**Background**

A motion-control brand sells components online to builders of small machines and robots. They need a compact AC servo motor with a built-in optical encoder to drive one axis directly, without gearing or brake. The drive stands in a cabinet.

**Goals**

- Give 140 W at 6000 rpm, 0.33 N m held at stall and 0.76 N m peak. The 230 V class drive supplies up to 2.1 A continuously and 5.5 A peak, as crest values.
- Hold the stall torque on an aluminium plate of 200 x 200 x 6 mm, in air of 0 to 40 °C.
- Turn smoothly at low speed.
- Carry 28 N across the shaft, 10 mm from the mounting face, and 10 N along it.
- Reach no more than 85 mm behind the mounting face, and stand at most 60 mm high, cable outlets included.
- Weigh at most 0.55 kg without lead cable.
- Cost at most 70 euros to make, at 20,000 a year.

**Constraints**

- The machine has a 40 mm square pad, a 30 H7 through bore and two M4 screws on a 46 mm circle.
- Couplings need an 8 h6 shaft, 25 mm long from the face, with a 3 mm key.
- The drive reads 2000 lines a turn, an index and three commutation signals, as 5 V RS-422 pairs.
- Two leads of at least 0.9 m end in circular plastic connectors: size 13 with nine positions, and size 17 with 28.
- Exposed metal must be earthed. A tug or twist on a lead must not reach its electrical joints.
- Workshop dust must stay out of the encoder. There is no washdown.
- Motors travel singly by parcel. They must arrive accurate, with nothing loose to lose.
- The maker is a small-motor works that assembles by hand at benches. Its budget allows no slides in metal casting dies.

The designer's answer:

## What the shaft asks for

At 6000 rpm (628 rad/s), 140 W is 0.22 N m, so the 0.33 N m stall rating sizes the winding and its cooling. The peak of 0.76 N m sizes the iron and the key. The bearings stand 47.5 mm apart, with the front one centred 2 mm behind the mounting face. The 28 N load therefore has a lever of 12 mm: the rear bearing carries 28 x 12 / 47.5 = 7 N, and the front one 35 N.

## Fitting everything behind a 40 mm square

**1. Two corners for mounting, two for closing.** The M4 screws take one diagonal. Scallops along the body let their heads and key reach 5 mm ears on the front shield. A plain scallop leaves 0.1 mm beside a 7 mm head, and an extrusion of this size can be 0.2 mm out. So front shield and housing are each cut 8 mm wide on the screws' axes, which leaves 0.5 mm round the head. In the housing the cut is 5.5 mm long and ends 0.6 mm ahead of the stack and its shrink fit. Two M3 x 50 tie screws use the other diagonal and clamp rear shield, housing and front shield together, with 5.5 mm in the front shield's thread.

**2. Leads leave from the side.** An 11 mm hood on the rear face would make the 74.5 mm body 85.5 mm long, over the limit. On the side, the height becomes 51 mm. If both hoods pointed straight forward, the feedback lead would meet the power hood after 3.7 mm, so its hood is turned 45 degrees.

**3. An extruded housing between cast ends.** The housing is 6063-T6, 38 mm long and bored to 37 mm. Its wall is 0.8 mm beside the screw heads and 0.9 mm along the rest of the scallops. A cast housing with 1 degree of draft would lose 38 x tan 1° = 0.66 mm there. Both shields and the encoder cover are short, so they are die-cast in A380. Cutting them from solid would give the same shapes, but the cost limit at 20,000 a year favours casting with light turning. Side holes and the O-ring groove are machined, so the dies need no slides.

## Torque from a 23 mm stack

**4. Twelve slots, eight poles, one-piece laminations.** Separate stator segments are easier to wind full, but they need a strong ring round them, and a 0.9 mm wall is not one. So 67 whole sheets of M270-35A, 0.35 mm thick, make a stack of 23.45 mm, and a needle winds each tooth. The slots hold 75 turns a coil at 70% fill: 75 x 0.091 = 6.8 mm² of wire in 9.7 mm².

**5. The torque sum.** I estimate 0.1 mWb through each tooth with hot magnets. Four coils in series link 300 x 0.1 = 30 mWb, so four pole pairs give 1.5 x 4 x 0.03 x 1.85 A = 0.33 N m. At 4.9 A I expect 0.82 N m after saturation. The 2.5 mm teeth run at 0.1 mWb / (2.5 x 23.45 mm²) = 1.7 T; at 2.2 mm they would reach 1.9 T. Back EMF at full speed is about 92 V rms between lines, under half of the drive's 230 V.

**6. Two magnet rows, offset by 7.5 degrees.** Cogging repeats 24 times a turn, every 15 degrees. Half of that between the rows sets their main ripples against each other. Both rows use the same sintered core, with the second one reversed on a common key. Sixteen neodymium arcs are bonded on and wrapped in 0.15 mm of glass fibre, which leaves a 0.3 mm air gap.

**7. Heat and torque into a thin wall.** A heavy press fit would overload the housing. The stack is nominally only 0.02 mm oversize. It is coated with epoxy and the housing shrunk on at 120 °C, where the joint cures. A tab on the laminations carries the peak torque: 0.76 / 0.019 m = 40 N. Filled epoxy then pots the winding and leads its heat to the housing.

**8. Insulation.** PET liners, 0.125 mm thick, run 2.4 mm past each stack end into PBT-GF30 insulators. Wire to iron round a liner's end is then 2.5 mm. The rear insulator also holds 24 terminal pins for a ring-shaped connection board, which replaces hand-made joints between coils.

## A shaft that stays put in a parcel

**9. Fixed front, floating rear.** The shaft is C45. Bending near the front bearing is 321 N mm / 44.8 mm³ = 7 MPa at the 7.7 mm relief. The key sees 190 N at peak torque, about 11 MPa on its flanks.

The front 698 bearing sits partly inside the pilot, which shortens both motor and lever. A wave spring pushes the rear 696 forward with (1.6 - 1.1) x 44 = 22 N in an average motor. I estimate 15 N at the low end, or 13 N in a hot motor, still above the 10 N thrust. A parcel drop can exceed that: at 100 g the 85 g rotor pushes with 83 N. Circlips on both rings of the front bearing, and a bonded outer ring, take it. The key is taped to the shaft for shipping.

## Keeping a 0.2 mm optical gap

**10. Disc on the motor shaft.** At the 8.6 mm track radius, 2000 lines are 27 µm apart. The 22 mm glass disc is centred under a microscope on a brass hub. A picked shim sets 0.2 mm between disc and detector. When the motor is 65 K warmer, the aluminium outgrows the steel shaft by about 0.04 mm over 55 mm, and 0.16 mm remains, give or take 0.02 mm.

**11. Commutation.** A flat on the shaft clocks the hub to the magnets within 3 degrees. Slots let the reader turn 6 degrees each way to trim the rest against the back EMF. Base and emitter holder are PPS-GF40, for the heat beside the motor.

## Leads, earth and dust

**12. Outlets.** A hexagon ferrule crimped on each jacket sits in its hood's pocket and takes pull and twist. An NBR grommet behind it seals the cable. The power cable has three phases and earth; the earth core ends on its own screw in the rear shield. Bare faces between cover, shields and housing carry the earth on. The feedback cable has fifteen cores, with a loop of slack behind the encoder board so that the cover lifts off before it is unplugged. An O-ring seals the cover, and a dowel lets it on one way only.

## Making

- Die-cast, then turned and drilled: both shields, encoder cover.
- Extruded, bored, milled and painted: housing.
- Stamped: laminations, brass balance rings. Die-cut: liners, labels.
- Sintered and sized: rotor cores.
- Moulded: insulators, hoods, encoder base and holder, grommets.
- Turned: shaft (then ground), encoder hub.
- Etched: connection board and two encoder boards.
- Bought: magnets, bearings, spring, circlips, disc, emitter, connectors, cables, screws.

## Assembly and service

1. Bond the stack; fit insulators, pins and liners; wind; solder on the connection board.
2. Shrink on the housing. Thread ferrule, grommet and sleeve on the power cable, solder its phase cores and pot.
3. Build, magnetise and balance the rotor; join it to the front shield and slide it in from the front. The 15 mm rear bearing passes the board's 16.6 mm bore.
4. Fix the earth tag, drop in the spring, close the rear shield and tighten the tie screws.
5. Fit the encoder base, shim, disc, holder and board; trim.
6. Thread ferrule, grommet, bush and cover on the feedback cable and plug in its cores; fit the cover and both hoods; finish the connectors, label, and tape on the key.

Four screws open the encoder for service. The potted stator is replaced whole.

## Check against the brief

- Power, torque and current: 0.33 N m at 1.85 A and 0.82 N m at 4.9 A by calculation; to be tested. 140 W takes 1.24 A, with the iron loss at 6000 rpm still to be worked out.
- Lasting stall: 35 W of loss, with frame near 85 °C and coils near 115 °C estimated; to be tested.
- Smooth running: to be tested.
- Shaft loads: strength met. 7 MPa in bending and, at 0.82 N m, 9 MPa in twist combine to 17 MPa, or 85 MPa with a notch factor of 5, against C45's fatigue limit near 250 MPa. Preload is above the thrust, 13 N to 10 N; bearing life to be tested.
- Length: met, 74.5 mm of 85 mm. Height: met, 51.1 mm of 60 mm, over the label.
- Mass: met, 0.46 kg of 0.55 kg.
- Pad, bore, shaft and key: met, at 40 mm, 30 h7, 8 h6 x 25 mm and 3 mm. Mounting screws: met with M4 x 10, as a 7 mm head has 0.5 mm round it, or 0.4 mm under 0.1 mm of paint. When such a screw meets the pad, the last 1 mm of its head is still behind the milled cut. That is 1 / 0.7 = 1.4 turns, in which the screw is loose enough to lean past.
- Leads: met, about 1 m against 0.9 m, with the named connectors.
- Encoder signals, earth path, lead pull, dust and parcel drops: to be tested.
- Casting dies without slides: met, as side holes and grooves are machined.
- Cost: not costed; to be priced against the 70 euros before release. Castings, extrusion, one core for both rows and the connection board serve it.

Weak spots that stay open:

- There is no heat sensor. The drive's thermal model protects the winding and must be set lower on a smaller plate. Whether the buyer's drive has one is still to be asked; if not, the winding needs a sensor.
- The PET liner, near 110 °C, limits the insulation before the class F wire does. PET is rated for about 120 °C, so the liner becomes polyimide unless the stall test confirms my estimate.
- The feedback header works in air of 85 °C, so its 105 °C rating leaves only 20 K for the board's own heat. That heat must be worked out; above 20 K, a hotter-rated header is needed.
- The power hood's screw holes pass through the housing and rely on thread lock to seal. If dust gets past it, the screws need sealant in their holes.
- The shaft has no seal. Only the bearings' shields keep dust from the encoder on that way; should the dust test fail, the front 698 needs rubber seals.

design.py (build123d, millimetres) builds the pieces and their assembly, and ends with product, the parts list, where each made piece names the folder of its shop programs. Its other words: bodies: what moves as one, the first standing still; joins: how the copies of a body hold; joints: a tree, each at 0 in the pose drawn; flexible: thin and springy; cables: drawn only; order: each copy with the way it comes from, and how far; show: about six seconds of the product at work; stands: false if it is held, hung or bolted down; mounted: what a wall, door or bench holds; part_of: the larger machine; in_place: wound, tied or threaded where it sits; yearly: how many are made in a year; spec: the ratings, loads, sizes and flows of such a product; drives: what moves each axis; tools: tool points with their payload; tolerances: datums, sizes and fits that matter, by piece. Part 1 of 2:

FILE: design.py
"""Compact AC servo motor: 40 mm frame, 140 W, 12 slots and 8 poles, with an optical encoder and flying leads."""

import math

from build123d import *


# The motor's own frame: z runs rearward from the mounting face, +y is the cable side, +x is up.
AXIS_HEIGHT = 34

# Frame
FRAME = 40
CORNER_R = 2
SCALLOP_EDGE, SCALLOP_ROOT, SCALLOP_R, SCALLOP_LIP_R = 12, 13, 4, 1  # room for an M4 head and its key
BOLT_CIRCLE = 46
MOUNT_HOLE, MOUNT_ANGLE = 4.5, 45
HEAD_ROOM_D, HEAD_ROOM_L = 8, 5.5  # cut on the mounting screws' axes; in the housing it ends ahead of the stack
TIE_THREAD, TIE_HOLE, TIE_ANGLE, TIE_L = 3, 3.4, 135, 50
SMALL_THREAD, SMALL_HOLE = 2, 2.2  # hood and encoder screws
LEAD_IN = 0.3
DRAFT, CORE_DRAFT, PLASTIC_DRAFT, SHUT_OFF_DRAFT = 1, 5, 0.6, 3.2
SPIGOT_L, SPIGOT_PLAY = 1.5, 0.03

# Front shield
FRONT_L, EAR_T = 7.5, 5
PILOT_D, PILOT_H = 30, 2.5
BOSS_D, BOSS_H, RECESS_D = 20, 4.5, 16
FRONT_HUB_END, FRONT_HUB_FACED = 8, 28
FRONT_POCKET = [(12, 9.5, 0), (12.7, 0.3, 1), (16.2, 2.4, 1), (17.3, 9.5, 0)]  # radius, z, corner; it clears the potted end turns

# Bearings: bore, outside, width, and the inner ring's outside
FRONT_BEARING, FRONT_BEARING_Z = (8, 19, 6, 11.5), -1  # its face lies open in the recess
REAR_BEARING, REAR_BEARING_Z = (6, 15, 5, 8.9), 47
BALL_SHARE, RACE_PLAY = 0.14, 0.05  # a ball's radius, as a share of the two diameters' difference
FRONT_SEAT = FRONT_BEARING[1] + 0.02  # the outer ring is bonded against its shoulder with retaining compound, so thrust can't shift it
BORE_CLIP_GROOVE, BORE_CLIP_SLOT, BORE_CLIP_T = 20, 1.1, 1  # DIN 472 19 x 1
SHAFT_CLIP_GROOVE, SHAFT_CLIP_SLOT, SHAFT_CLIP_T = 7.6, 0.9, 0.8  # DIN 471 8 x 0.8
# The preload spring has four nested turns. Its room is longer than drawn, as bearings come under their width and have end play; its free height allows for both
WAVE_D, WAVE_BORE, WAVE_STRIP, WAVE_TURNS, WAVE_H, WAVE_BITE = 14.7, 11.5, 0.12, 4, 0.9, 0.1

# Stator housing
HOUSING_L = 38
HOUSING_END = FRONT_L + HOUSING_L
HOUSING_BORE, HOUSING_LAND = 37, 36.4  # the land stops the stack, and clears the front insulator's gates
GROOVE_W, GROOVE_TOP, GROOVE_R = 3.2, 19.7, 0.4  # takes the laminations' tab
WINDOW_W, WINDOW_L, WINDOW_R = 6.6, 5.5, 2.1  # lets the power cores in
SLEEVE_BORE, SLEEVE_WALL, SLEEVE_L, SLEEVE_Y, SLEEVE_Z = (5.7, 1.5), 0.3, 4.2, 21, 44.4  # keeps them off its edges
LABEL_L, LABEL_W, LABEL_R, LABEL_T, LABEL_Z, LABEL_OFFSET = 28, 20, 0.6, 0.1, 26, 3  # two rating labels, and the maker's on the underside

# Stator
TEETH, FIRST_TOOTH = 12, 15
LAMINATIONS, LAMINATION_T = 67, 0.35
STACK_Z, STACK_L = 13.6, LAMINATIONS * LAMINATION_T
STACK_END = STACK_Z + STACK_L
# The housing's wall is thin at the scallops, and bears only a light fit. The stack is coated with class F epoxy, and the housing is shrunk on
# and cured at 120 C: the joint sets at that width, and so stays tight in a hot motor
STATOR_D, STATOR_BORE = HOUSING_BORE + 0.02, 20.4
TOOTH_W, SLOT_MOUTH, SHOE_TIP, SHOE_ROOT, SLOT_FLOOR, SLOT_R = 2.5, 1.6, 10.7, 11.1, 16.8, 0.4
TAB_W, TAB_TOP, TAB_R = 3, 19.4, 0.4
# The liners run on through the insulators, to just under the end turns' bed: the way from wire to iron round a liner's end is 2.5 long
LINER_T, LINER_OVER = 0.125, 2.4
INSULATOR_D, INSULATOR_BORE, INSULATOR_FLOOR = 35.6, 20.6, LINER_OVER + 0.05
BED_BORE, BED_D, INSULATOR_H, END_TURN_ROOM = 22.6, 34, INSULATOR_FLOOR + 1.7, 3  # the end turns' bed, its walls, and the room over it
BOARD_SEAT, VENT_W = INSULATOR_FLOOR + END_TURN_ROOM, 4  # the rear wall carries the board, and has gaps for the resin
LIP_BORE, LIP_Z = 19.8, INSULATOR_FLOOR - 0.3  # the rear insulator's inner wall is thicker, for the pins
PIN_D, PIN_L, PIN_FOOT, PIN_AT = 0.5, 4.5, INSULATOR_H - 1.5, ((10.55, -1), (10.55, 1))  # start and finish of a coil, about its tooth
# 75 turns of 0.34 over the enamel are 6.8 mm2, and fill 70% of the 9.7 mm2 that sides and end turns have; 0.9 stays free for the needle
COIL_SECTION, COIL_WIRE, WRAP_TURNS = ((11.35, 2.57), (16.2, 3.87), (16.68, 2.17)), 0.34, 2  # place along the tooth, half width
RESIN_NOSE = [(12, 1.9), (15.8, END_TURN_ROOM), (16.75, END_TURN_ROOM), (16.95, 1.9)]  # radius, height over the front bed: 0.5 of resin at least lies over the wire
RESIN_BORE = 18.8  # round the wrapped pins
RING_BOARD_D, RING_BOARD_BORE, RING_BOARD_T, RING_BOARD_Z = 35.2, 16.6, 0.8, STACK_END + BOARD_SEAT
PIN_HOLE, PHASE_HOLE, PHASE_AT, PHASE_ANGLES = 0.8, 1.1, 14.3, (30, 60, 90)  # U, V, W

SHAFT_D, SHAFT_OUT, CENTRE_D = 8, 25, 1.8
KEY_W, KEY_L, KEY_SETBACK, KEYWAY_L, KEYWAY_FLOOR = 3, 14, 0.2, 16, 2.2
KEYWAY_FIT = 0.02  # both keyways are so much narrower than their keys: the middle of P9
NECK_Z, NECK_D, RELIEF_W, RELIEF_DEPTH = -5.3, 7.6, 0.9, 0.15
COLLAR_D, CORE_SEAT_D, SHIM_SEAT_D, STUB_D, SHAFT_END = 10, 9.015, 5.8, 3.99, 63.6  # the cores' seat is 0.003 to 0.018 tight
# The cores' key and the flat for the encoder's set screw are milled in one set-up, and so clock the code disc to the magnets
CORE_KEY_W, CORE_KEY_L, CORE_KEY_SUNK, FLAT_AT, FLAT_Z = 2, 20, 1.2, 1.7, 59.4  # DIN 6885 A 2 x 2
TAPE_W, TAPE_T, TAPE_FLAG = 12, 0.12, ((-3, 2.8), (-0.8, 6.8), (3, 9.6))

# Rotor
# The magnets send 0.1 mWb through each tooth at 100 C: with 4 x 75 turns a phase, 0.33 N m at 1.85 A and 0.82 N m at 4.9 A (crest values)
POLES, ROW_SKEW = 8, 7.5
CORE_D, CORE_BORE, CORE_L = 15, 9, 26
CORE_Z = STACK_Z + (STACK_L - CORE_L) / 2
CORE_RIB_W, CORE_RIB_H, CORE_KEYWAY_W, CORE_KEYWAY_H = 0.55, 0.4, 2.02, 1
MAGNET_T, MAGNET_EDGE, MAGNET_ARC, MAGNET_L = 2.25, 1.9, 40, CORE_L / 2  # bonded between the ribs, wrapped, and only then magnetised
WRAP_T = 0.15  # leaves an air gap of 0.3
BALANCE_D, BALANCE_BORE, BALANCE_T, BALANCE_HOLE, BALANCE_CIRCLE = 19, 9.1, 1.52, 1.6, 14

# Rear shield, from its seating face
REAR_L = 6.5
REAR_END = HOUSING_END + REAR_L
REAR_SEAT_FLOOR = REAR_BEARING_Z + REAR_BEARING[2] + WAVE_H - HOUSING_END
REAR_HUB_START, REAR_HUB_FACED, REAR_BORE = 0.5, 23, 11
PLATFORM_D, PLATFORM_H = 34, 3
RING_GROOVE_D, RING_GROOVE_W, RING_GROOVE_Z, RING_CORD = 32.4, 1.3, 0.8, 1
REAR_POCKET = [(9.4, -2, 0), (10.2, 7.3, 1), (14.6, 7.3, 1), (16.9, 4.3, 1), (17.4, -2, 0)]
NOTCH_W, RIB_W, RIB_TOP, RIB_ANGLES = 7, 6, 4.5, (0, 180, 270)
EARTH_THREAD, EARTH_AT, TAG_T, TAG_EYE, TAG_ANGLE = 2.5, (0, -13.2), 0.3, 8.75, 153
EARTH_SEAT_D, EARTH_SEAT, SERRATED_T, SPRING_WASHER_T = 6.35, RIB_TOP + 0.3, 0.7, 0.6  # a bright spot face, and the washers as tightened
DOWEL_D, DOWEL_L, DOWEL_SUNK, DOWEL_AT = 2, 8, 0.3, (-9.3, 17.9)  # lets the cover on one way only
DOWEL_HOLE, DOWEL_HOLE_L = 2.2, 2.3  # in the cover

# Encoder cover
COVER_L, COVER_D, COVER_EDGE_R, CAN_DRAFT = 22.5, 39, 0.8, 0.7
COVER_FLANGE, COVER_LUG, LUG_HALF = 2, 3.5, 13.7
COVER_THREAD, COVER_HOLE, COVER_SCREW_AT = 1.6, 1.8, (18.3, 10.6)
COVER_ROOM, COVER_FLOOR, COVER_SEAT_L, COVER_DRAFT = 33.2, 2.2, 3.4, 1.5
PAD_W, PAD_FOOT_W, PAD_FOOT, PAD_L, PAD_STOCK, FEEDBACK_HOLE = 21, 26, 12, 22, 0.55, 6

# Encoder
BASE_Z, BASE_T, BASE_BORE, BASE_COLLAR, COLLAR_PLAY = REAR_END + PLATFORM_H, 1.2, 8.6, 1.3, 0.06
READER_D, READER_FLAT = 32, 14
READER_SCREW_AT, READER_SWING, READER_SLOT = 13.6, 6, 2.3  # key, flat and disc leave 3 degrees of error, which the slots trim against the back EMF
PEG_D, PEG_H, PEG_PLAY, PEG_ANGLES = 1.2, 1, 0.1, (20, 160)
HOLDER_Z, HOLDER_H, HOLDER_WALL = BASE_Z + BASE_T, 8.2, 1.2
POST_W, POST_L, POST_Y = 4, 10, 1.7
TRACK_R, RETAINER_D, RETAINER_BORE, RETAINER_L, RETAINER_DROP = 8.6, 7.2, 5, 2.4, 1  # for the largest TO-46 cap; rim and tab lie free above it
EMITTER_D, EMITTER_L, EMITTER_RIM, EMITTER_RIM_T, EMITTER_PITCH, EMITTER_HOLE = 4.7, 3.6, 5.4, 0.3, 2.54, 0.7
EMITTER_TAB, EMITTER_TAB_ANGLE = 1, 45
EMITTER_STANDOFF = 0.3  # keeps its can off the pads
SUB_BOARD, SUB_BOARD_R, SUB_BOARD_BORE, SUB_BOARD_T = (20, 24.6), 4, 7, 0.8
SUB_BOARD_PEGS = ((8, 3), (-8, 5))  # within their play the board is shifted under a microscope, reticle true to the base's collar, and bonded
DETECTOR_H, OPTICAL_GAP = 0.95, 0.2  # the array as soldered
DISC_D, DISC_T, DISC_Z = 22, 0.8, HOLDER_Z + SUB_BOARD_T + DETECTOR_H + OPTICAL_GAP
# The disc is bonded under a microscope, with the hub locked on a copy of the stub: its tracks run true within 0.005 and its index lies at the
# set screw. With the stub's own error that is 0.01 off centre, or 4 minutes of arc
DISC_BORE = 9.2  # room to centre it
HUB_D, HUB_BORE, HUB_FLANGE_D, HUB_FLANGE_T, HUB_L, HUB_SCREW_Z, HUB_SCREW_L = 9, 4, 11.5, 0.6, 5.2, 3.4, 2.5
HUB_Z = DISC_Z - HUB_FLANGE_T
SHIM_D, SHIM_T = 6, 0.3  # the hub's stop, picked by the measured height from shoulder to array: it sets the optical gap within 0.02
MAIN_BOARD_Z, MAIN_BOARD_T, MAIN_BOARD_FLAT = HOLDER_Z + HOLDER_H, 1, 13.5
HEADER_Y, HEADER_WAYS, HEADER_H, HEADER_MOUTH = 2.6, 15, 2.9, 4.2
JUMPER_Y, JUMPER_PADS_Y, JUMPER_WAYS, JUMPER_PITCH = -10.5, -9.3, 8, 0.5  # its socket on the main board, its pads on the sub-board
JUMPER_NOTCH_W, JUMPER_NOTCH_Y, JUMPER_NOTCH_R = 5, -13.7, 0.8

# Cable outlets
CABLE_D, CABLE_H = 6.8, 5
HOOD_PLAN = [(11.2, 6, 1.5), (3, 10, 2), (-6.5, 10, 4), (-6.5, -10, 4), (3, -10, 2), (11.2, -6, 1.5)]
HOOD_H, HOOD_ROOM, HOOD_ROOM_AT, HOOD_ROOM_H = 11, (11, 9), 0.9, 9.7
# A hexagon ferrule is crimped on each jacket. The hood's nose takes its pull, and the flanks of its pocket take its twist
FERRULE_AF, FERRULE_BORE, FERRULE_L, FERRULE_AT, FERRULE_PLAY = 8, 6.1, 3, 6.5, 0.1
HOOD_SCREW_AT, HOOD_SEAT, HOOD_POCKET = 7.7, 5.7, 4.4
HOOD_THREAD_L, HOOD_DRILL_D, HOOD_DRILL_L, HOOD_DRILL_POINT = 2.9, 1.6, 3.85, 140  # blind in the cover
HOOD_CORE_D, HOOD_CORE_AT = 2.2, (4.4, 7)
GROMMET_ROOM, GROMMET_WALL = (7, 6.6), 1.1
RIM_W, RIM_T, REBATE_W, REBATE_H = 0.8, 2, 1, 1.6  # the grommet's rim is squeezed by 20% between the hood's rebate and the motor
GROMMET_SQUEEZE = RIM_T - REBATE_H
CABLE_GRIP = 0.5  # grommet and connector clamp are so much narrower than the cable
POWER_HOOD_Z, FEEDBACK_HOOD_Z, FEEDBACK_HOOD_TURN = 42.6, 64, 45  # turned, so that its cable passes the other hood
BUSH_BORE, BUSH_L, BUSH_RIM, BUSH_RIM_T = 5, 3.4, 7.6, 0.3  # lines the cover's hole; the grommet holds its rim down

# Circular plastic connectors: barrel, rear thread, mating nose, flange, pin, pin pitch, pins in each row
POWER_PLUG = dict(barrel=22, thread=19.05, nose=20.6, flange=27.5, pin=1.57, pitch=3.9, rows=(3, 3, 3))  # CPC 13-9, 3/4-20 UNEF
FEEDBACK_PLUG = dict(barrel=26.5, thread=23.8, nose=24, flange=32, pin=1, pitch=2.9, rows=(3, 5, 6, 6, 5, 3))  # CPC 17-28, 15/16-20 UNEF
POWER_PINS = (1, 2, 3, 5)  # U, V, W, earth
FEEDBACK_PINS = (9, 10, 12, 11, 14, 13, 19, 20, 17, 18, 16, 15, 22, 23, 24)  # A+ A- B- B+ Z- Z+ W+ W- V+ V- U- U+ 5V 0V shield
CLAMP_L, CLAMP_CUP, CLAMP_EAR, CLAMP_LUG, CLAMP_LUG_D, CLAMP_INSET = 7, 4, 4.5, 5, 5.6, 0.6
BARREL_START, THREAD_START, GRIP_START, BARREL_END = 10, 26, 32, 35.5
FLANGE_START, FLANGE_END, INSERT_END, PLUG_L = 38.5, 40.5, 42, 52
PLUG_RIBS, PLUG_RIB_D, PLUG_RIB_L, CONTACT_START = 10, 2.2, 9, 28
POWER_PLUG_POSE = (-114, -48, 188, 54)  # x, y, heading, roll
FEEDBACK_PLUG_POSE = (-67, -34, 163, -5)

# The cables' lie between hood and connector
FEEDBACK_LIE = [
    (-44, 24.5, 49), (-29.5, 24, 50), (-16, 26.5, 47.5), (-3, 30.5, 46), (9, 38, 42.5), (15.5, 49, 36.5), (14.5, 62, 30), (6.5, 73, 25.5),
    (-5.5, 80, 23.5), (-19.5, 81.5, 23), (-33.5, 80, 24.5), (-47, 76, 26.5), (-59.5, 70.5, 29), (-72, 64, 31), (-83.5, 56.5, 32), (-94.5, 47.5, 32),
    (-104.5, 38, 32.5), (-113.5, 27.5, 35), (-120.5, 16.5, 39.5), (-124, 4, 44.5), (-122.5, -9.5, 48.5), (-116.5, -22, 50), (-106.5, -32.5, 49.5),
    (-95, -39.5, 47.5), (-82, -44, 45), (-68, -46, 43), (-55, -46.5, 41), (-40.5, -46, 37.5), (-28, -41, 33), (-20, -34.5, 24.5), (-16, -25.5, 15),
    (-12.5, -13, 8), (-6.5, -2.5, 6), (4, 6, 7.5), (17.5, 11, 10.5), (30.5, 15.5, 14), (43.5, 15.5, 19.5), (54.5, 9, 26.5), (59.5, -3, 32),
    (57, -16.5, 36), (49, -27.5, 37), (37.5, -35.5, 36), (24.5, -40.5, 34.5), (11, -43.5, 32), (-2.5, -45.5, 29.5), (-16.5, -47, 27),
    (-30, -48.5, 25.5), (-44, -49.5, 25), (-58, -50.5, 26), (-72, -50, 27.5), (-85, -46, 29), (-98.5, -41, 28.5), (-112.5, -36, 27.5),
    (-125, -30, 23.5), (-134.5, -20.5, 21), (-139, -7.5, 19.5), (-139, 6.5, 18), (-135, 19, 14.5), (-126.5, 30, 10), (-115.5, 37.5, 6.5),
    (-102.5, 42, 4.5), (-88.5, 43.5, 4), (-73.5, 43, 5), (-58, 41, 7.5), (-43.5, 36.5, 10.5), (-31.5, 29.5, 11.5), (-23.5, 20, 10), (-19, 7.5, 6),
    (-18.5, -7, 3.5), (-20, -22, 6), (-27, -32.5, 10), (-39.5, -38.5, 13), (-53.5, -38.5, 15)]
POWER_LIE = [
    (-18, 26.5, 34.5), (-4.5, 33, 32.5), (3, 43.5, 27.5), (3, 56.5, 22), (-5, 67.5, 18), (-18, 73, 16), (-32, 72, 15.5), (-44.5, 66.5, 17),
    (-56, 58.5, 19.5), (-67, 50, 22.5), (-77, 41, 25.5), (-86.5, 31, 28.5), (-95.5, 21, 32), (-103.5, 10, 36), (-109.5, -2, 40.5),
    (-112, -15.5, 42.5), (-111.5, -29.5, 43), (-106, -42.5, 43), (-95, -51.5, 42.5), (-81.5, -54.5, 40), (-68, -52, 36.5), (-56.5, -47, 31.5),
    (-46, -40, 24.5), (-38, -31.5, 16), (-30, -22.5, 11), (-21, -11.5, 10.5), (-13, 0.5, 10), (-2.5, 10, 9.5), (9, 15.5, 12.5), (22.5, 16.5, 19),
    (35, 11, 23), (43.5, -0.5, 25), (44.5, -14, 25.5), (38, -26.5, 25), (27, -35, 23), (14.5, -40.5, 21), (1, -44, 19), (-12.5, -47.5, 17.5),
    (-26, -50.5, 18), (-39.5, -54, 19.5), (-53, -57.5, 22), (-66.5, -59, 25), (-79.5, -56.5, 29.5), (-91, -50, 33.5), (-101.5, -41, 35.5),
    (-111.5, -31, 36), (-120.5, -20, 36.5), (-126, -7.5, 35.5), (-126, 6.5, 32.5), (-121, 19, 28.5), (-111.5, 28, 23.5), (-98.5, 32.5, 18),
    (-85, 34, 13.5), (-71.5, 33.5, 10), (-58, 32, 7.5), (-44, 30, 5.5), (-30.5, 27.5, 4.5), (-16.5, 25, 3.5), (-3, 21.5, 3.5), (10, 16.5, 3.5),
    (21, 8, 3.5), (28, -5, 4), (28, -18.5, 4), (21, -30.5, 3.5), (9, -37.5, 4), (-5, -39, 4), (-19, -37.5, 3.5), (-32.5, -38, 5), (-46, -41, 6.5),
    (-60, -43.5, 5), (-73.5, -44.5, 4), (-87.5, -45, 7.5), (-100.5, -46, 12.5)]

UP = (Align.CENTER, Align.CENTER, Align.MIN)
DOWN = (Align.CENTER, Align.CENTER, Align.MAX)


def polar(radius, angle):
    return radius * math.cos(math.radians(angle)), radius * math.sin(math.radians(angle))


def slope(angle):
    return math.tan(math.radians(angle))


def outline(corners, plane=Plane.XY):
    """A sketch through corners (u, v) or (u, v, radius)."""
    with BuildSketch(plane) as shape:
        with BuildLine():
            FilletPolyline(*[c[:2] for c in corners], radius=[c[2] if c[2:] else 0 for c in corners], close=True)
        make_face()
    return shape.sketch


def drafted(sketch, amount, angle):
    """A level sketch extruded along z, with sides that lean in by angle (outward, if it is negative)."""
    with BuildPart() as prisms:
        for face in sketch.faces():
            prism = extrude(face, abs(amount), dir=(0, 0, amount), mode=Mode.PRIVATE).solid()
            add(prism.draft([side for side in prism.faces() if abs(side.normal_at().Z) < 0.5], Plane(face.center(), z_dir=(0, 0, amount)), angle))
    return prisms.part


def frame_corners(scallops):
    """The frame's square, with a scallop at each corner whose angle is listed."""
    half, corners = FRAME / 2, []
    for quarter in range(4):
        scallop = [(half, SCALLOP_EDGE, SCALLOP_LIP_R), (SCALLOP_ROOT, SCALLOP_ROOT, SCALLOP_R), (SCALLOP_EDGE, half, SCALLOP_LIP_R)]
        for x, y, radius in scallop if 45 + 90 * quarter in scallops else [(half, half, CORNER_R)]:
            corners.append((*[(x, y), (-y, x), (-x, -y), (y, -x)][quarter], radius))
    return corners


def slot_corners():
    """One slot of the stator, about +x, from its mouth round to its mouth."""
    half = 180 / TEETH
    flank = lambda x: x * slope(half) - TOOTH_W / 2 / math.cos(math.radians(half))
    side = [(STATOR_BORE / 2 - 1, SLOT_MOUTH / 2, 0), (SHOE_TIP, SLOT_MOUTH / 2, 0), (SHOE_ROOT, flank(SHOE_ROOT), 0), (SLOT_FLOOR, flank(SLOT_FLOOR), SLOT_R)]
    return [(x, -y, r) for x, y, r in side] + side[::-1]


def on_tooth(tooth, point):
    """A point about the tooth at that angle."""
    x, y = point
    return polar(math.hypot(x, y), tooth + math.degrees(math.atan2(y, x)))


BODY_CORNERS = frame_corners((MOUNT_ANGLE, MOUNT_ANGLE + 180))
MOUNT_HOLES = [polar(BOLT_CIRCLE / 2, MOUNT_ANGLE + a) for a in (0, 180)]
TIE_HOLES = [polar(BOLT_CIRCLE / 2, TIE_ANGLE + a) for a in (0, 180)]
COVER_HOLES = [(i * COVER_SCREW_AT[0], j * COVER_SCREW_AT[1]) for i in (1, -1) for j in (1, -1)]
READER_HOLES = [(side * READER_SCREW_AT, 0) for side in (1, -1)]
PEGS = [polar(READER_SCREW_AT, a) for a in PEG_ANGLES]
TOOTH_ANGLES = [FIRST_TOOTH + 360 / TEETH * k for k in range(TEETH)]
PINS = [on_tooth(tooth, point) for tooth in TOOTH_ANGLES for point in PIN_AT]
HOOD_HOLES = [(0, side * HOOD_SCREW_AT) for side in (1, -1)]


def hood_seat(z, turn=0):
    """Where a hood stands on the cable side: its nose points to the shaft end, turned upward by turn."""
    return Location(Plane((0, FRAME / 2, z), x_dir=(math.sin(math.radians(turn)), 0, -math.cos(math.radians(turn))), z_dir=(0, 1, 0)))


# ---------------------------------------------------------------- frame


def make_front_shield():
    seat, seat_end = FRONT_SEAT / 2, FRONT_BEARING_Z + FRONT_BEARING[2]
    spigot, spigot_end = (HOUSING_LAND - SPIGOT_PLAY) / 2, FRONT_L + SPIGOT_L
    with BuildPart() as shield:
        add(drafted(outline(frame_corners(())), EAR_T, DRAFT))
        add(drafted(outline(BODY_CORNERS), FRONT_L, DRAFT))
        revolve(outline([(0, -BOSS_H), (BOSS_D / 2 - LEAD_IN, -BOSS_H), (BOSS_D / 2, LEAD_IN - BOSS_H), (BOSS_D / 2, -PILOT_H),
                         (PILOT_D / 2 - LEAD_IN, -PILOT_H), (PILOT_D / 2, LEAD_IN - PILOT_H), (PILOT_D / 2, 0), (0, 0)], Plane.XZ), Axis.Z)
        revolve(outline([(0, FRONT_L), (spigot, FRONT_L), (spigot, spigot_end - LEAD_IN), (spigot - LEAD_IN, spigot_end),
                         (FRONT_HUB_FACED / 2, spigot_end), (FRONT_HUB_FACED / 2, FRONT_HUB_END), (0, FRONT_HUB_END)], Plane.XZ), Axis.Z)
        revolve(outline(FRONT_POCKET, Plane.XZ), Axis.Z, mode=Mode.SUBTRACT)
        # recess, bearing seat and circlip groove
        revolve(outline([(0, -BOSS_H), (RECESS_D / 2, -BOSS_H), (RECESS_D / 2, FRONT_BEARING_Z), (seat, FRONT_BEARING_Z), (seat, seat_end),
                         (BORE_CLIP_GROOVE / 2, seat_end), (BORE_CLIP_GROOVE / 2, seat_end + BORE_CLIP_SLOT), (seat, seat_end + BORE_CLIP_SLOT),
                         (seat, FRONT_HUB_END - LEAD_IN), (seat + LEAD_IN, FRONT_HUB_END), (0, FRONT_HUB_END)], Plane.XZ), Axis.Z, mode=Mode.SUBTRACT)
        with Locations(*MOUNT_HOLES):
            Hole(MOUNT_HOLE / 2)
            with Locations((0, 0, EAR_T)):
                Cylinder(HEAD_ROOM_D / 2, FRONT_L, align=UP, mode=Mode.SUBTRACT)
        with Locations(*TIE_HOLES):
            Hole(TIE_THREAD / 2)
    return shield.part


def make_stator_housing():
    shoulder = STACK_Z - FRONT_L
    with BuildPart() as housing:
        extrude(outline(BODY_CORNERS), HOUSING_L)
        revolve(outline([(0, 0), (HOUSING_LAND / 2 + LEAD_IN, 0), (HOUSING_LAND / 2, LEAD_IN), (HOUSING_LAND / 2, shoulder), (HOUSING_BORE / 2, shoulder),
                         (HOUSING_BORE / 2, HOUSING_L - LEAD_IN), (HOUSING_BORE / 2 + LEAD_IN, HOUSING_L), (0, HOUSING_L)], Plane.XZ), Axis.Z, mode=Mode.SUBTRACT)
        with BuildSketch():
            with PolarLocations(GROOVE_TOP - GROOVE_W / 2, 1, TIE_ANGLE):
                RectangleRounded(GROOVE_W, GROOVE_W, GROOVE_R)
        extrude(amount=HOUSING_L, mode=Mode.SUBTRACT)
        with Locations(*MOUNT_HOLES):
            Cylinder(HEAD_ROOM_D / 2, HEAD_ROOM_L, align=UP, mode=Mode.SUBTRACT)
        with Locations(*TIE_HOLES):
            Hole(TIE_HOLE / 2)
        with BuildSketch(Plane.XZ.offset(-FRAME / 2)):
            with Locations((0, HOUSING_L)):
                RectangleRounded(WINDOW_W, 2 * WINDOW_L, WINDOW_R)
        extrude(amount=FRAME / 4, mode=Mode.SUBTRACT)
        with Locations(hood_seat(POWER_HOOD_Z - FRONT_L)), Locations(*HOOD_HOLES):
            Hole(SMALL_THREAD / 2, depth=5)  # the wall is too thin for blind holes: the screws' locking compound seals these two
    return housing.part


def rear_pocket():
    """The cast hollow round the rear hub, less the three ribs that carry screws."""
    top = REAR_L + PLATFORM_H
    with BuildPart() as pocket:
        revolve(outline(REAR_POCKET, Plane.XZ), Axis.Z)
        for angle in RIB_ANGLES:
            foot = RIB_W / 2 + (top - RIB_TOP) * slope(CORE_DRAFT)
            rib = [(-RIB_W / 2, RIB_TOP, 0.4), (RIB_W / 2, RIB_TOP, 0.4), (foot, top), (-foot, top)]
            extrude(outline(rib, Plane.YZ.rotated((0, 0, angle))), FRAME / 2, mode=Mode.SUBTRACT)
    return pocket.part


def make_rear_shield():
    spigot, platform, top = (HOUSING_BORE - SPIGOT_PLAY) / 2, (PLATFORM_D - SPIGOT_PLAY) / 2, REAR_L + PLATFORM_H
    groove, seat, floor = REAR_L + RING_GROOVE_Z, REAR_BEARING[1] / 2, REAR_SEAT_FLOOR
    with BuildPart() as shield:
        add(drafted(outline(BODY_CORNERS), REAR_L, DRAFT))
        revolve(outline([(0, -SPIGOT_L), (spigot - LEAD_IN, -SPIGOT_L), (spigot, LEAD_IN - SPIGOT_L), (spigot, 0), (0, 0)], Plane.XZ), Axis.Z)
        revolve(outline([(0, REAR_L), (platform, REAR_L), (platform, groove), (RING_GROOVE_D / 2, groove), (RING_GROOVE_D / 2, groove + RING_GROOVE_W),
                         (platform, groove + RING_GROOVE_W), (platform, top - LEAD_IN), (platform - LEAD_IN, top), (0, top)], Plane.XZ), Axis.Z)
        add(rear_pocket(), mode=Mode.SUBTRACT)
        # hub end, bearing seat and the bore that centres the encoder
        revolve(outline([(0, -SPIGOT_L), (REAR_HUB_FACED / 2, -SPIGOT_L), (REAR_HUB_FACED / 2, REAR_HUB_START), (seat + LEAD_IN, REAR_HUB_START),
                         (seat, REAR_HUB_START + LEAD_IN), (seat, floor), (REAR_BORE / 2, floor), (REAR_BORE / 2, top - LEAD_IN),
                         (REAR_BORE / 2 + LEAD_IN, top), (0, top)], Plane.XZ), Axis.Z, mode=Mode.SUBTRACT)
        with Locations((0, spigot, 0)):
            Box(NOTCH_W, 4, SPIGOT_L, align=DOWN, mode=Mode.SUBTRACT)  # the power cores pass the spigot here
        with Locations(*TIE_HOLES):
            Hole(TIE_HOLE / 2)
        with Locations(*READER_HOLES):
            Hole(SMALL_THREAD / 2)
        with Locations((*EARTH_AT, EARTH_SEAT)):
            Cylinder(EARTH_SEAT_D / 2, 1, align=DOWN, mode=Mode.SUBTRACT)
            Hole(EARTH_THREAD / 2)
        with Locations(DOWEL_AT):
            Hole(DOWEL_D / 2)
        with Locations(*COVER_HOLES):
            Hole(COVER_THREAD / 2)
    return shield.part


def cover_blank():
    """The cover as cast, outside: flange, lugs, can and the hood's pad with its stock."""
    with BuildPart() as blank:
        add(drafted(outline(frame_corners((45, 135, 225, 315))), COVER_LUG, DRAFT))
        with Locations(*[(0, side * (LUG_HALF + 5), COVER_FLANGE) for side in (1, -1)]):
            Box(FRAME, 10, COVER_LUG, align=UP, mode=Mode.SUBTRACT)
        revolve(outline([(0, 0), (COVER_D / 2, 0), (COVER_D / 2 - COVER_L * slope(CAN_DRAFT), COVER_L, COVER_EDGE_R), (0, COVER_L)], Plane.XZ), Axis.Z)
        pad_top = FRAME / 2 + PAD_STOCK
        add(drafted(outline([(PAD_FOOT_W / 2, PAD_FOOT), (PAD_W / 2, pad_top), (-PAD_W / 2, pad_top), (-PAD_FOOT_W / 2, PAD_FOOT)]), PAD_L, CAN_DRAFT))
    return blank.part


def cover_room():
    floor = COVER_L - COVER_FLOOR
    mouth = COVER_ROOM / 2 + (COVER_SEAT_L + 1) * slope(COVER_DRAFT)
    return outline([(0, -1), (mouth, -1), (mouth - (floor + 1) * slope(COVER_DRAFT), floor, 1), (0, floor)], Plane.XZ)


def make_encoder_cover():
    with BuildPart() as cover:
        add(cover_blank())
        split(bisect_by=Plane.XZ.offset(-FRAME / 2))
        revolve(cover_room(), Axis.Z, mode=Mode.SUBTRACT)
        revolve(outline([(0, 0), (PLATFORM_D / 2 + LEAD_IN, 0), (PLATFORM_D / 2, 2 * LEAD_IN), (PLATFORM_D / 2, COVER_SEAT_L), (0, COVER_SEAT_L)], Plane.XZ),
                Axis.Z, mode=Mode.SUBTRACT)
        with Locations(*COVER_HOLES):
            Cylinder(COVER_HOLE / 2, COVER_LUG, align=UP, mode=Mode.SUBTRACT)
        with Locations(DOWEL_AT):
            Cylinder(DOWEL_HOLE / 2, DOWEL_HOLE_L, align=UP, mode=Mode.SUBTRACT)
            with Locations((0, 0, DOWEL_HOLE_L)):
                Cone(DOWEL_HOLE / 2, 0, DOWEL_HOLE / 2 / slope(HOOD_DRILL_POINT / 2), align=UP, mode=Mode.SUBTRACT)
        with Locations(hood_seat(FEEDBACK_HOOD_Z - REAR_END, FEEDBACK_HOOD_TURN)):
            Hole(FEEDBACK_HOLE / 2, depth=6)
            with Locations(*HOOD_HOLES):
                point = HOOD_DRILL_D / 2 / slope(HOOD_DRILL_POINT / 2)
                Hole(SMALL_THREAD / 2, depth=HOOD_THREAD_L)
                Hole(HOOD_DRILL_D / 2, depth=HOOD_DRILL_L - point)
                with Locations((0, 0, point - HOOD_DRILL_L)):
                    Cone(0, HOOD_DRILL_D / 2, point, align=DOWN, mode=Mode.SUBTRACT)
    return cover.part


def make_lead_sleeve():
    """Pressed flat by the four power cores that lie side by side in it."""
    with BuildPart() as sleeve:
        with BuildSketch():
            SlotOverall(*[size + 2 * SLEEVE_WALL for size in SLEEVE_BORE])
            SlotOverall(*SLEEVE_BORE, mode=Mode.SUBTRACT)
        extrude(amount=SLEEVE_L)
    return sleeve.part


def make_label():
    with BuildPart() as label:
        with BuildSketch():
            RectangleRounded(LABEL_L, LABEL_W, LABEL_R)
        extrude(amount=LABEL_T)
    return label.part


# ---------------------------------------------------------------- stator


def lamination_rim():
    with BuildSketch() as rim:
        Circle(STATOR_D / 2)
        with PolarLocations(TAB_TOP - 1, 1, TIE_ANGLE):
            RectangleRounded(2, TAB_W, TAB_R)
    return rim.sketch


def make_lamination():
    with BuildPart() as lamination:
        with BuildSketch():
            add(lamination_rim())
            Circle(STATOR_BORE / 2, mode=Mode.SUBTRACT)
            with PolarLocations(0, TEETH):
                add(outline(slot_corners()), mode=Mode.SUBTRACT)
        extrude(amount=LAMINATION_T)
    return lamination.part


def make_slot_liner():
    """It follows the slot from the tip of one shoe to the other's, so that no wire lies on bare iron."""
    with BuildPart() as liner:
        with BuildSketch():
            with BuildLine():
                FilletPolyline(*[corner[:2] for corner in slot_corners()[1:-1]], radius=SLOT_R)
                offset(amount=LINER_T, side=Side.LEFT)
            make_face()
        extrude(amount=STACK_L + 2 * LINER_OVER)
    return liner.part


def make_front_insulator():
    with BuildPart() as insulator:
        revolve(outline([(INSULATOR_BORE / 2, 0), (INSULATOR_D / 2, 0), (INSULATOR_D / 2, INSULATOR_H), (BED_D / 2, INSULATOR_H), (BED_D / 2, INSULATOR_FLOOR),
                         (BED_BORE / 2, INSULATOR_FLOOR), (BED_BORE / 2, INSULATOR_H), (INSULATOR_BORE / 2, INSULATOR_H)], Plane.XZ), Axis.Z)
        with BuildSketch():
            with PolarLocations(0, TEETH):
                add(outline(slot_corners()))
        extrude(amount=INSULATOR_H, mode=Mode.SUBTRACT)
    return insulator.part


def make_rear_insulator():
    """It also carries the terminal pins and the connection board."""
    with BuildPart() as insulator:
        add(make_front_insulator())
        with BuildSketch(Plane.XY.offset(LIP_Z)):
            Circle(INSULATOR_BORE / 2)
            Circle(LIP_BORE / 2, mode=Mode.SUBTRACT)
            with PolarLocations(0, TEETH):
                add(outline(slot_corners()), mode=Mode.SUBTRACT)
        extrude(amount=INSULATOR_H - LIP_Z)
        lean = (BOARD_SEAT - INSULATOR_H) * slope(2 * DRAFT)
        revolve(outline([(BED_D / 2, INSULATOR_H), (INSULATOR_D / 2, INSULATOR_H), (INSULATOR_D / 2 - lean, BOARD_SEAT), (BED_D / 2 + lean, BOARD_SEAT)], Plane.XZ), Axis.Z)
        with Locations((0, 0, INSULATOR_H)), PolarLocations(BED_D / 2, TEETH):
            Box(VENT_W, VENT_W, BOARD_SEAT, align=UP, mode=Mode.SUBTRACT)
        with Locations(*[(*at, PIN_FOOT) for at in PINS]):
            Cylinder(PIN_D / 2, INSULATOR_H, align=UP, mode=Mode.SUBTRACT)
    return insulator.part


def make_terminal_pin():
    with BuildPart() as pin:
        Cylinder(PIN_D / 2, PIN_L, align=UP)
        chamfer(pin.edges().filter_by(GeomType.CIRCLE), 0.15)
    return pin.part


def make_stator_coil():
    """The winding of one tooth, about +x, with both ends wrapped round their pins; its single turns are left out"""
    bed, lined = STACK_L + 2 * INSULATOR_FLOOR, TOOTH_W + 2 * LINER_T
    wrap_z, wrap_h = STACK_L + INSULATOR_H + 0.1, WRAP_TURNS * COIL_WIRE
    with BuildPart() as coil:
        for place, half_width in COIL_SECTION:
            build = half_width - lined / 2  # the layers are as thick round the tooth's ends as in the slot
            with BuildSketch(Plane.YZ.offset(place)):
                with Locations((0, STACK_L / 2)):
                    RectangleRounded(2 * half_width, bed + 2 * build, build)
        loft(ruled=True)
        with Locations((0, 0, STACK_L / 2)):
            Box(FRAME, lined, bed, mode=Mode.SUBTRACT)
        with Locations(*[(*at, wrap_z) for at in PIN_AT]):
            Cylinder(PIN_D / 2 + COIL_WIRE, wrap_h, align=UP)
            with Locations(Location((0, 0, wrap_h / 2), (0, 90, 0))):
                Cylinder(COIL_WIRE / 2, COIL_SECTION[1][0] - PIN_AT[0][0], align=UP)
            Cylinder(PIN_D / 2, wrap_h, align=UP, mode=Mode.SUBTRACT)
    return coil.part


def make_stator_resin():
    """Cast under vacuum on a mandrel. It fills the slots to their mouths, parts the phases, buries the end turns and leads their heat to the housing."""
    bore, lip, land, nose = INSULATOR_BORE / 2, LIP_BORE / 2, HOUSING_LAND / 2, INSULATOR_FLOOR + RESIN_NOSE[0][1]
    rear = [(bore, 0), (HOUSING_BORE / 2, 0), (HOUSING_BORE / 2, BOARD_SEAT), (RESIN_BORE / 2, BOARD_SEAT), (RESIN_BORE / 2, INSULATOR_H), (lip, INSULATOR_H), (lip, LIP_Z), (bore, LIP_Z)]
    with BuildPart() as resin:
        revolve(outline([(bore, 0), (bore, -nose), *[(radius, -INSULATOR_FLOOR - height) for radius, height in RESIN_NOSE], (land, -nose), (land, 0)], Plane.XZ), Axis.Z)
        revolve(outline([(radius, STACK_L + height) for radius, height in rear], Plane.XZ), Axis.Z)
        with BuildSketch():
            with PolarLocations(0, TEETH):
                add(outline(slot_corners()))
            Circle(bore, mode=Mode.SUBTRACT)
        extrude(amount=STACK_L)
        add([Rot(180, 0, 0) * make_front_insulator(), Pos(0, 0, STACK_L) * make_rear_insulator()], mode=Mode.SUBTRACT)
        with Locations((0, 0, -LINER_OVER)), PolarLocations(0, TEETH):
            add(make_slot_liner(), mode=Mode.SUBTRACT)
        with Locations(*[(*at, STACK_L + PIN_FOOT) for at in PINS]):
            Cylinder(PIN_D / 2, PIN_L, align=UP, mode=Mode.SUBTRACT)
        with PolarLocations(0, TEETH, FIRST_TOOTH):
            add(make_stator_coil(), mode=Mode.SUBTRACT)
    return resin.part


def make_connection_board():
    with BuildPart() as board:
        with BuildSketch():
            Circle(RING_BOARD_D / 2)
            Circle(RING_BOARD_BORE / 2, mode=Mode.SUBTRACT)
            with Locations(*PINS):
                Circle(PIN_HOLE / 2, mode=Mode.SUBTRACT)
            with Locations(*[polar(PHASE_AT, a) for a in PHASE_ANGLES]):
                Circle(PHASE_HOLE / 2, mode=Mode.SUBTRACT)
        extrude(amount=RING_BOARD_T)
    return board.part


# ---------------------------------------------------------------- rotor

# The shaft's steps from the tip rearward: diameter, and where each ends
SHAFT_STEPS = [(SHAFT_D, FRONT_BEARING_Z + FRONT_BEARING[2]), (COLLAR_D, CORE_Z - BALANCE_T), (CORE_SEAT_D, CORE_Z + CORE_L + BALANCE_T + 1),
               (SHAFT_D, REAR_BEARING_Z), (REAR_BEARING[0], REAR_BEARING_Z + REAR_BEARING[2] + 0.5), (SHIM_SEAT_D, HUB_Z - SHIM_T), (STUB_D, SHAFT_END)]
# Its grooves: root diameter, start, width. The neck, the circlip's groove, and a relief at each ground shoulder
SHAFT_GROOVES = [(NECK_D, NECK_Z, RELIEF_W), (SHAFT_CLIP_GROOVE, FRONT_BEARING_Z - SHAFT_CLIP_SLOT, SHAFT_CLIP_SLOT),
                 (SHAFT_D - 2 * RELIEF_DEPTH, SHAFT_STEPS[0][1] - RELIEF_W, RELIEF_W), (CORE_BORE - 2 * RELIEF_DEPTH, SHAFT_STEPS[1][1], RELIEF_W),
                 (REAR_BEARING[0] - 2 * RELIEF_DEPTH, REAR_BEARING_Z, RELIEF_W), (HUB_BORE - 2 * RELIEF_DEPTH, HUB_Z - SHIM_T, RELIEF_W)]


def make_shaft():
    profile, start = [(0, CENTRE_D / 2 / slope(30) - SHAFT_OUT), (CENTRE_D / 2, -SHAFT_OUT), (SHAFT_D / 2 - LEAD_IN, -SHAFT_OUT)], LEAD_IN - SHAFT_OUT
    for number, (diameter, end) in enumerate(SHAFT_STEPS):
        lead = {2: diameter - 2 * LEAD_IN, 4: SHIM_SEAT_D, 6: diameter - 2 * LEAD_IN}.get(number)  # where something is pushed on
        profile += [(diameter / 2, start)] * (number != 5) + ([(diameter / 2, end - LEAD_IN), (lead / 2, end)] if lead else [(diameter / 2, end)])
        start = end
    profile += [(CENTRE_D / 2, SHAFT_END), (0, SHAFT_END - CENTRE_D / 2 / slope(30))]
    with BuildPart() as shaft:
        revolve(outline(profile, Plane.XZ), Axis.Z)
        for root, at, width in SHAFT_GROOVES:
            revolve(outline([(root / 2, at), (COLLAR_D, at), (COLLAR_D, at + width), (root / 2, at + width)], Plane.XZ), Axis.Z, mode=Mode.SUBTRACT)
        with BuildSketch(Plane.YZ.offset(-KEYWAY_FLOOR)):
            with Locations((0, -SHAFT_OUT)):
                SlotOverall(2 * KEYWAY_L, KEY_W - KEYWAY_FIT, rotation=90)
        extrude(amount=-KEY_W, mode=Mode.SUBTRACT)
        with BuildSketch(Plane.YZ.offset(CORE_KEY_SUNK - CORE_BORE / 2)):
            with Locations((0, CORE_Z + CORE_L / 2)):
                SlotOverall(CORE_KEY_L, CORE_KEY_W - KEYWAY_FIT, rotation=90)
        extrude(amount=-CORE_KEY_W, mode=Mode.SUBTRACT)
        with Locations((-FLAT_AT, 0, FLAT_Z)):
            Box(1, STUB_D, SHAFT_END - FLAT_Z, align=(Align.MAX, Align.CENTER, Align.MIN), mode=Mode.SUBTRACT)
    return shaft.part


def core_outline():
    with BuildSketch() as shape:
        Circle(CORE_D / 2)
        with PolarLocations(CORE_D / 2, POLES, 180 / POLES):
            RectangleRounded(2 * CORE_RIB_H, CORE_RIB_W, 0.2)
    return shape.sketch


def core_hole(bore):
    with BuildSketch() as hole:
        Circle(bore / 2)
        with PolarLocations(CORE_BORE / 2, 1, 180 + ROW_SKEW / 2):
            RectangleRounded(2 * CORE_KEYWAY_H, CORE_KEYWAY_W, 0.15)
    return hole.sketch


def make_rotor_core():
    """The iron under one row of magnets, which its ribs space. The keyway lies half the skew off a pole, and the second core goes on reversed."""
    with BuildPart() as core:
        extrude(core_outline(), MAGNET_L)
        extrude(core_hole(CORE_BORE), MAGNET_L, mode=Mode.SUBTRACT)
        with Locations(Pos(), Location((0, 0, MAGNET_L), (180, 0, 0))):
            Cone(CORE_BORE / 2 + LEAD_IN, CORE_BORE / 2 - LEAD_IN, 2 * LEAD_IN, align=UP, mode=Mode.SUBTRACT)
    return core.part


def make_core_key():
    with BuildPart() as key:
        with BuildSketch():
            SlotOverall(CORE_KEY_L, CORE_KEY_W)
        extrude(amount=CORE_KEY_W)
        chamfer(key.edges().filter_by(Plane.XY), 0.15)
    return key.part


def make_magnet():
    """One crowned arc, about +x."""
    seat, half = CORE_D / 2 + 0.02, MAGNET_ARC / 2
    with BuildPart() as magnet:
        with BuildSketch():
            with BuildLine():
                ThreePointArc(polar(seat, -half), (seat, 0), polar(seat, half))
                ThreePointArc(polar(seat + MAGNET_EDGE, -half), (CORE_D / 2 + MAGNET_T, 0), polar(seat + MAGNET_EDGE, half))
                for angle in (-half, half):
                    Line(polar(seat, angle), polar(seat + MAGNET_EDGE, angle))
            make_face()
        extrude(amount=MAGNET_L)
    return magnet.part


def make_magnet_wrap():
    with BuildPart() as wrap:
        Cylinder(CORE_D / 2 + MAGNET_T + WRAP_T, CORE_L, align=UP)
        Hole(CORE_D / 2 + MAGNET_T)
    return wrap.part


def make_balance_ring():
    with BuildPart() as ring:
        Cylinder(BALANCE_D / 2, BALANCE_T, align=UP)
        Hole(BALANCE_BORE / 2)
        with PolarLocations(BALANCE_CIRCLE / 2, POLES):
            Hole(BALANCE_HOLE / 2)  # for the balancing putty
    return ring.part


def make_key():
    with BuildPart() as key:
        Box(KEY_L, KEY_W, KEY_W, align=UP)
        chamfer(key.edges(), 0.2)
    return key.part


def make_shipping_tape():
    """One turn round shaft and key, with its free end stuck on itself as a flag."""
    with BuildPart() as tape:
        with BuildSketch(mode=Mode.PRIVATE) as wrapped:
            Circle(SHAFT_D / 2)
            reach = math.degrees(math.atan2(KEY_W / 2, KEYWAY_FLOOR + KEY_W) + math.acos(SHAFT_D / 2 / math.hypot(KEY_W / 2, KEYWAY_FLOOR + KEY_W)))
            Polygon(polar(SHAFT_D / 2, 180 - reach), (-KEYWAY_FLOOR - KEY_W, KEY_W / 2), (-KEYWAY_FLOOR - KEY_W, -KEY_W / 2), polar(SHAFT_D / 2, 180 + reach))
        with BuildSketch():
            add(wrapped.sketch)
            offset(amount=TAPE_T)
            add(outline([*TAPE_FLAG, *[(x + 2 * TAPE_T, y - 2 * TAPE_T) for x, y in TAPE_FLAG[::-1]]]))
            add(wrapped.sketch, mode=Mode.SUBTRACT)
        extrude(amount=TAPE_W)
    return tape.part


# ---------------------------------------------------------------- bearings and their clips


def make_inner_ring(bore, outside, width, shoulder):
    with BuildPart() as ring:
        Cylinder(shoulder / 2, width, align=UP)
        Hole(bore / 2)
        with Locations((0, 0, width / 2)):
            Torus((bore + outside) / 4, BALL_SHARE * (outside - bore) + RACE_PLAY, mode=Mode.SUBTRACT)
    return ring.part


def make_outer_ring(bore, outside, width, shoulder):
    """With the row of balls and the two shields, which lie a little below its faces."""
    gap, rim = shoulder / 2 + RACE_PLAY, outside / 2 - (outside - bore) / 7
    with BuildPart() as ring:
        revolve(outline([(gap, 0.3), (rim, 0.3), (rim, 0), (outside / 2, 0), (outside / 2, width), (rim, width), (rim, width - 0.3), (gap, width - 0.3)], Plane.XZ), Axis.Z)
        with Locations((0, 0, width / 2)):
            Torus((bore + outside) / 4, BALL_SHARE * (outside - bore))
    return ring.part


def make_bore_circlip():
    outer, lug, back, hole, gap = BORE_CLIP_GROOVE / 2, 4.1, 2.2, 2, 5
    reach, across = outer - lug + hole, gap / 2 + hole
    turn = math.asin(across / reach)
    with BuildPart() as ring:
        with BuildSketch() as flat:
            Circle(outer + back)
            with Locations((0, -0.2 * back)):
                Circle(outer - 0.8 * back, mode=Mode.SUBTRACT)
            with Locations(Rot(0, 0, math.degrees(turn))), Locations((-gap / 4, -outer)):
                Rectangle(2 * hole + gap / 2, 2 * lug)
            mirror(about=Plane.YZ)
            Circle(outer, mode=Mode.INTERSECT)
            Rectangle(gap, 2 * outer, align=(Align.CENTER, Align.MAX), mode=Mode.SUBTRACT)
            fillet(flat.vertices(), 0.2 * back)
            with Locations(*[(side * across, -reach * math.cos(turn)) for side in (-1, 1)]):
                Circle(hole / 2, mode=Mode.SUBTRACT)
        extrude(amount=BORE_CLIP_T)
    return ring.part


def make_shaft_circlip():
    inner, lug, back, hole, wide, gap = SHAFT_CLIP_GROOVE / 2, 3.2, 1.5, 1.2, 2.4, 1.8
    across = (gap + wide) / 2
    with BuildPart() as ring:
        with BuildSketch() as flat:
            with Locations((0, 0.2 * back)):
                Circle(inner + 0.8 * back)
            with Locations((-across, -0.6 * inner), (across, -0.6 * inner)):
                Rectangle(wide, inner + lug, align=(Align.CENTER, Align.MAX))
            Circle(inner + lug, mode=Mode.INTERSECT)
            Circle(inner, mode=Mode.SUBTRACT)
            Rectangle(gap, inner + 2 * lug, align=(Align.CENTER, Align.MAX), mode=Mode.SUBTRACT)
            fillet(flat.vertices(), 0.15 * back)
            with Locations(*[(side * across, -math.sqrt((inner + lug - hole) ** 2 - across**2)) for side in (-1, 1)]):
                Circle(hole / 2, mode=Mode.SUBTRACT)
        extrude(amount=SHAFT_CLIP_T)
    return ring.part


def make_wave_washer():
    """Drawn a little into the bearing and the shield, on which it presses, and with its nested turns as one"""
    thickness = WAVE_TURNS * WAVE_STRIP
    wave = (WAVE_H + 2 * WAVE_BITE - thickness) / 2
    rim = lambda d: Edge.make_spline([(*polar(d / 2, a), wave + wave * math.cos(math.radians(3 * a))) for a in range(0, 360, 10)], periodic=True)
    with BuildPart() as washer:
        extrude(Face.make_surface_from_curves(rim(WAVE_BORE), rim(WAVE_D)), amount=thickness, dir=(0, 0, 1))
    return washer.part

# ---------------------------------------------------------------- encoder


def reader_outline(flat, inset=0):
    """The round of base, holder and main board, with the flat that the feedback cores pass."""
    with BuildSketch() as shape:
        Circle(READER_D / 2 - inset)
        with Locations((0, flat - inset)):
            Rectangle(READER_D, READER_D, align=(Align.CENTER, Align.MIN), mode=Mode.SUBTRACT)
    return shape.sketch


def reader_slots():
    with BuildSketch() as slots:
        with Locations(*READER_HOLES):
            SlotCenterToCenter(2 * READER_SCREW_AT * slope(READER_SWING), READER_SLOT, rotation=90)
    return slots.sketch


def make_encoder_base():
    with BuildPart() as base:
        extrude(reader_outline(READER_FLAT), BASE_T)
        Cylinder((REAR_BORE - COLLAR_PLAY) / 2, BASE_COLLAR, align=DOWN)
        Hole(BASE_BORE / 2)
        extrude(reader_slots(), BASE_T, mode=Mode.SUBTRACT)
        with Locations(*[(*at, BASE_T) for at in PEGS + list(SUB_BOARD_PEGS)]):
            Cylinder(PEG_D / 2, PEG_H, align=UP)
    return base.part


def holder_room():
    """The disc's room in the holder: the ring's inside less the two posts."""
    inside = READER_D / 2 - HOLDER_WALL
    with BuildSketch() as room:
        add(reader_outline(READER_FLAT, HOLDER_WALL))
        with Locations(*[(side * (READER_SCREW_AT + POST_W / 2), POST_Y) for side in (1, -1)]):
            RectangleRounded(2 * POST_W, POST_L, 0.6, mode=Mode.SUBTRACT)
        fillet(room.vertices().filter_by(lambda v: abs(math.hypot(v.X, v.Y) - inside) < 0.01 and abs(v.Y - POST_Y) < POST_L / 2 + 0.01), 0.4)
    return room.sketch


def retainer_outline():
    """The ring that guides the emitter, on a web from the holder's flat."""
    with BuildSketch(Plane.XY.offset(HOLDER_H - RETAINER_DROP)) as retainer:
        with Locations((0, TRACK_R)):
            Circle(RETAINER_D / 2)
            Rectangle(RETAINER_D / 2, READER_FLAT - HOLDER_WALL / 2 - TRACK_R, align=(Align.CENTER, Align.MIN))
    return retainer.sketch


def make_emitter_holder():
    rear = Pos(0, 0, HOLDER_H)
    with BuildPart() as holder:
        add(drafted(rear * reader_outline(READER_FLAT), -HOLDER_H, PLASTIC_DRAFT))
        add(drafted(rear * holder_room(), -HOLDER_H, -PLASTIC_DRAFT), mode=Mode.SUBTRACT)
        add(drafted(retainer_outline(), -RETAINER_L, PLASTIC_DRAFT))
        with Locations((0, TRACK_R)):
            Hole(RETAINER_BORE / 2)
        add(drafted(rear * reader_slots(), -HOLDER_H, -PLASTIC_DRAFT), mode=Mode.SUBTRACT)
        with Locations(*PEGS):
            Cylinder((PEG_D + PEG_PLAY) / 2, 2.5 * PEG_H, align=UP, mode=Mode.SUBTRACT)
            with Locations((0, 0, HOLDER_H)):
                Cylinder(PEG_D / 2, PEG_H, align=UP)
    return holder.part


def make_sub_board():
    with BuildPart() as board:
        with BuildSketch():
            RectangleRounded(*SUB_BOARD, SUB_BOARD_R)
            Circle(SUB_BOARD_BORE / 2, mode=Mode.SUBTRACT)
            with Locations(*SUB_BOARD_PEGS):
                Circle((PEG_D + PEG_PLAY) / 2, mode=Mode.SUBTRACT)
        extrude(amount=SUB_BOARD_T)
    return board.part


def make_main_board():
    with BuildPart() as board:
        extrude(reader_outline(MAIN_BOARD_FLAT), MAIN_BOARD_T)
        extrude(reader_slots(), MAIN_BOARD_T, mode=Mode.SUBTRACT)
        with BuildSketch():
            with Locations((0, JUMPER_NOTCH_Y)):
                RectangleRounded(JUMPER_NOTCH_W, JUMPER_NOTCH_W, JUMPER_NOTCH_R, align=(Align.CENTER, Align.MAX))
        extrude(amount=MAIN_BOARD_T, mode=Mode.SUBTRACT)
        with Locations(*PEGS):
            Hole((PEG_D + PEG_PLAY) / 2)
        with Locations(*[(side * EMITTER_PITCH / 2, TRACK_R) for side in (1, -1)]):
            Hole(EMITTER_HOLE / 2)
    return board.part


def make_encoder_hub():
    with BuildPart() as hub:
        revolve(outline([(HUB_BORE / 2 + LEAD_IN, 0), (HUB_FLANGE_D / 2, 0), (HUB_FLANGE_D / 2, HUB_FLANGE_T), (HUB_D / 2, HUB_FLANGE_T), (HUB_D / 2, HUB_L - LEAD_IN),
                         (HUB_D / 2 - LEAD_IN, HUB_L), (HUB_BORE / 2, HUB_L), (HUB_BORE / 2, LEAD_IN)], Plane.XZ), Axis.Z)
        with Locations(Location((0, 0, HUB_SCREW_Z), (0, 90, 0))):
            Cylinder(SMALL_THREAD / 2, HUB_D, align=UP, mode=Mode.SUBTRACT)
    return hub.part


def make_code_disc():
    with BuildPart() as disc:
        Cylinder(DISC_D / 2, DISC_T, align=UP)
        Hole(DISC_BORE / 2)
    return disc.part


def make_hub_shim():
    with BuildPart() as shim:
        Cylinder(SHIM_D / 2, SHIM_T, align=UP)
        Hole(HUB_BORE / 2)
    return shim.part


def make_emitter():
    """A TO-46 can with a lens, which looks along -z; its leads rise through the main board."""
    with BuildPart() as emitter:
        Cylinder(EMITTER_RIM / 2, EMITTER_RIM_T, align=DOWN)
        Cylinder(EMITTER_D / 2, EMITTER_L, align=DOWN)
        fillet(emitter.edges().sort_by(Axis.Z)[0], 1)
        with PolarLocations(EMITTER_RIM / 2, 1, EMITTER_TAB_ANGLE):
            Box(2 * EMITTER_TAB, EMITTER_TAB, EMITTER_RIM_T, align=DOWN)
        with Locations(*[(side * EMITTER_PITCH / 2, 0) for side in (1, -1)]):
            Cylinder(0.225, EMITTER_STANDOFF + MAIN_BOARD_T + 0.15, align=UP)  # cut short, so that the header's plug slides over them
    return emitter.part


def make_feedback_header():
    """A side-entry header of 1 mm pitch with the keyed plug in it; the cores leave along +y."""
    with BuildPart() as header:
        with Locations((0, 0.45)):
            Box(HEADER_WAYS + 2, 4.25, HEADER_H, align=UP)
        with Locations((0, HEADER_MOUTH - 1, 0.2)):
            Box(HEADER_WAYS + 1, 2, HEADER_H - 0.3, align=UP)
        with Locations((0, -2)), GridLocations(1, 1, HEADER_WAYS, 1):
            Box(0.25, 1, 0.2, align=UP)
    return header.part


# ---------------------------------------------------------------- cable outlets


def hood_room():
    with BuildSketch() as room:
        with Locations((HOOD_ROOM_AT, 0)):
            RectangleRounded(*HOOD_ROOM, 1)
    return room.sketch


def ferrule_pocket():
    """Between the grommet's room and the hood's nose."""
    with BuildSketch() as pocket:
        with Locations((FERRULE_AT + FERRULE_L + FERRULE_PLAY, 0)):
            RectangleRounded(2 * FERRULE_L, FERRULE_AF + 2 * FERRULE_PLAY, 0.25, align=(Align.MAX, Align.CENTER))
    return pocket.sketch


def hood_rim(width):
    """The hood's room, widened at its back and sides."""
    with BuildSketch() as rim:
        with Locations((HOOD_ROOM_AT - width / 2, 0)):
            RectangleRounded(HOOD_ROOM[0] + width, HOOD_ROOM[1] + 2 * width, 1.5)
    return rim.sketch
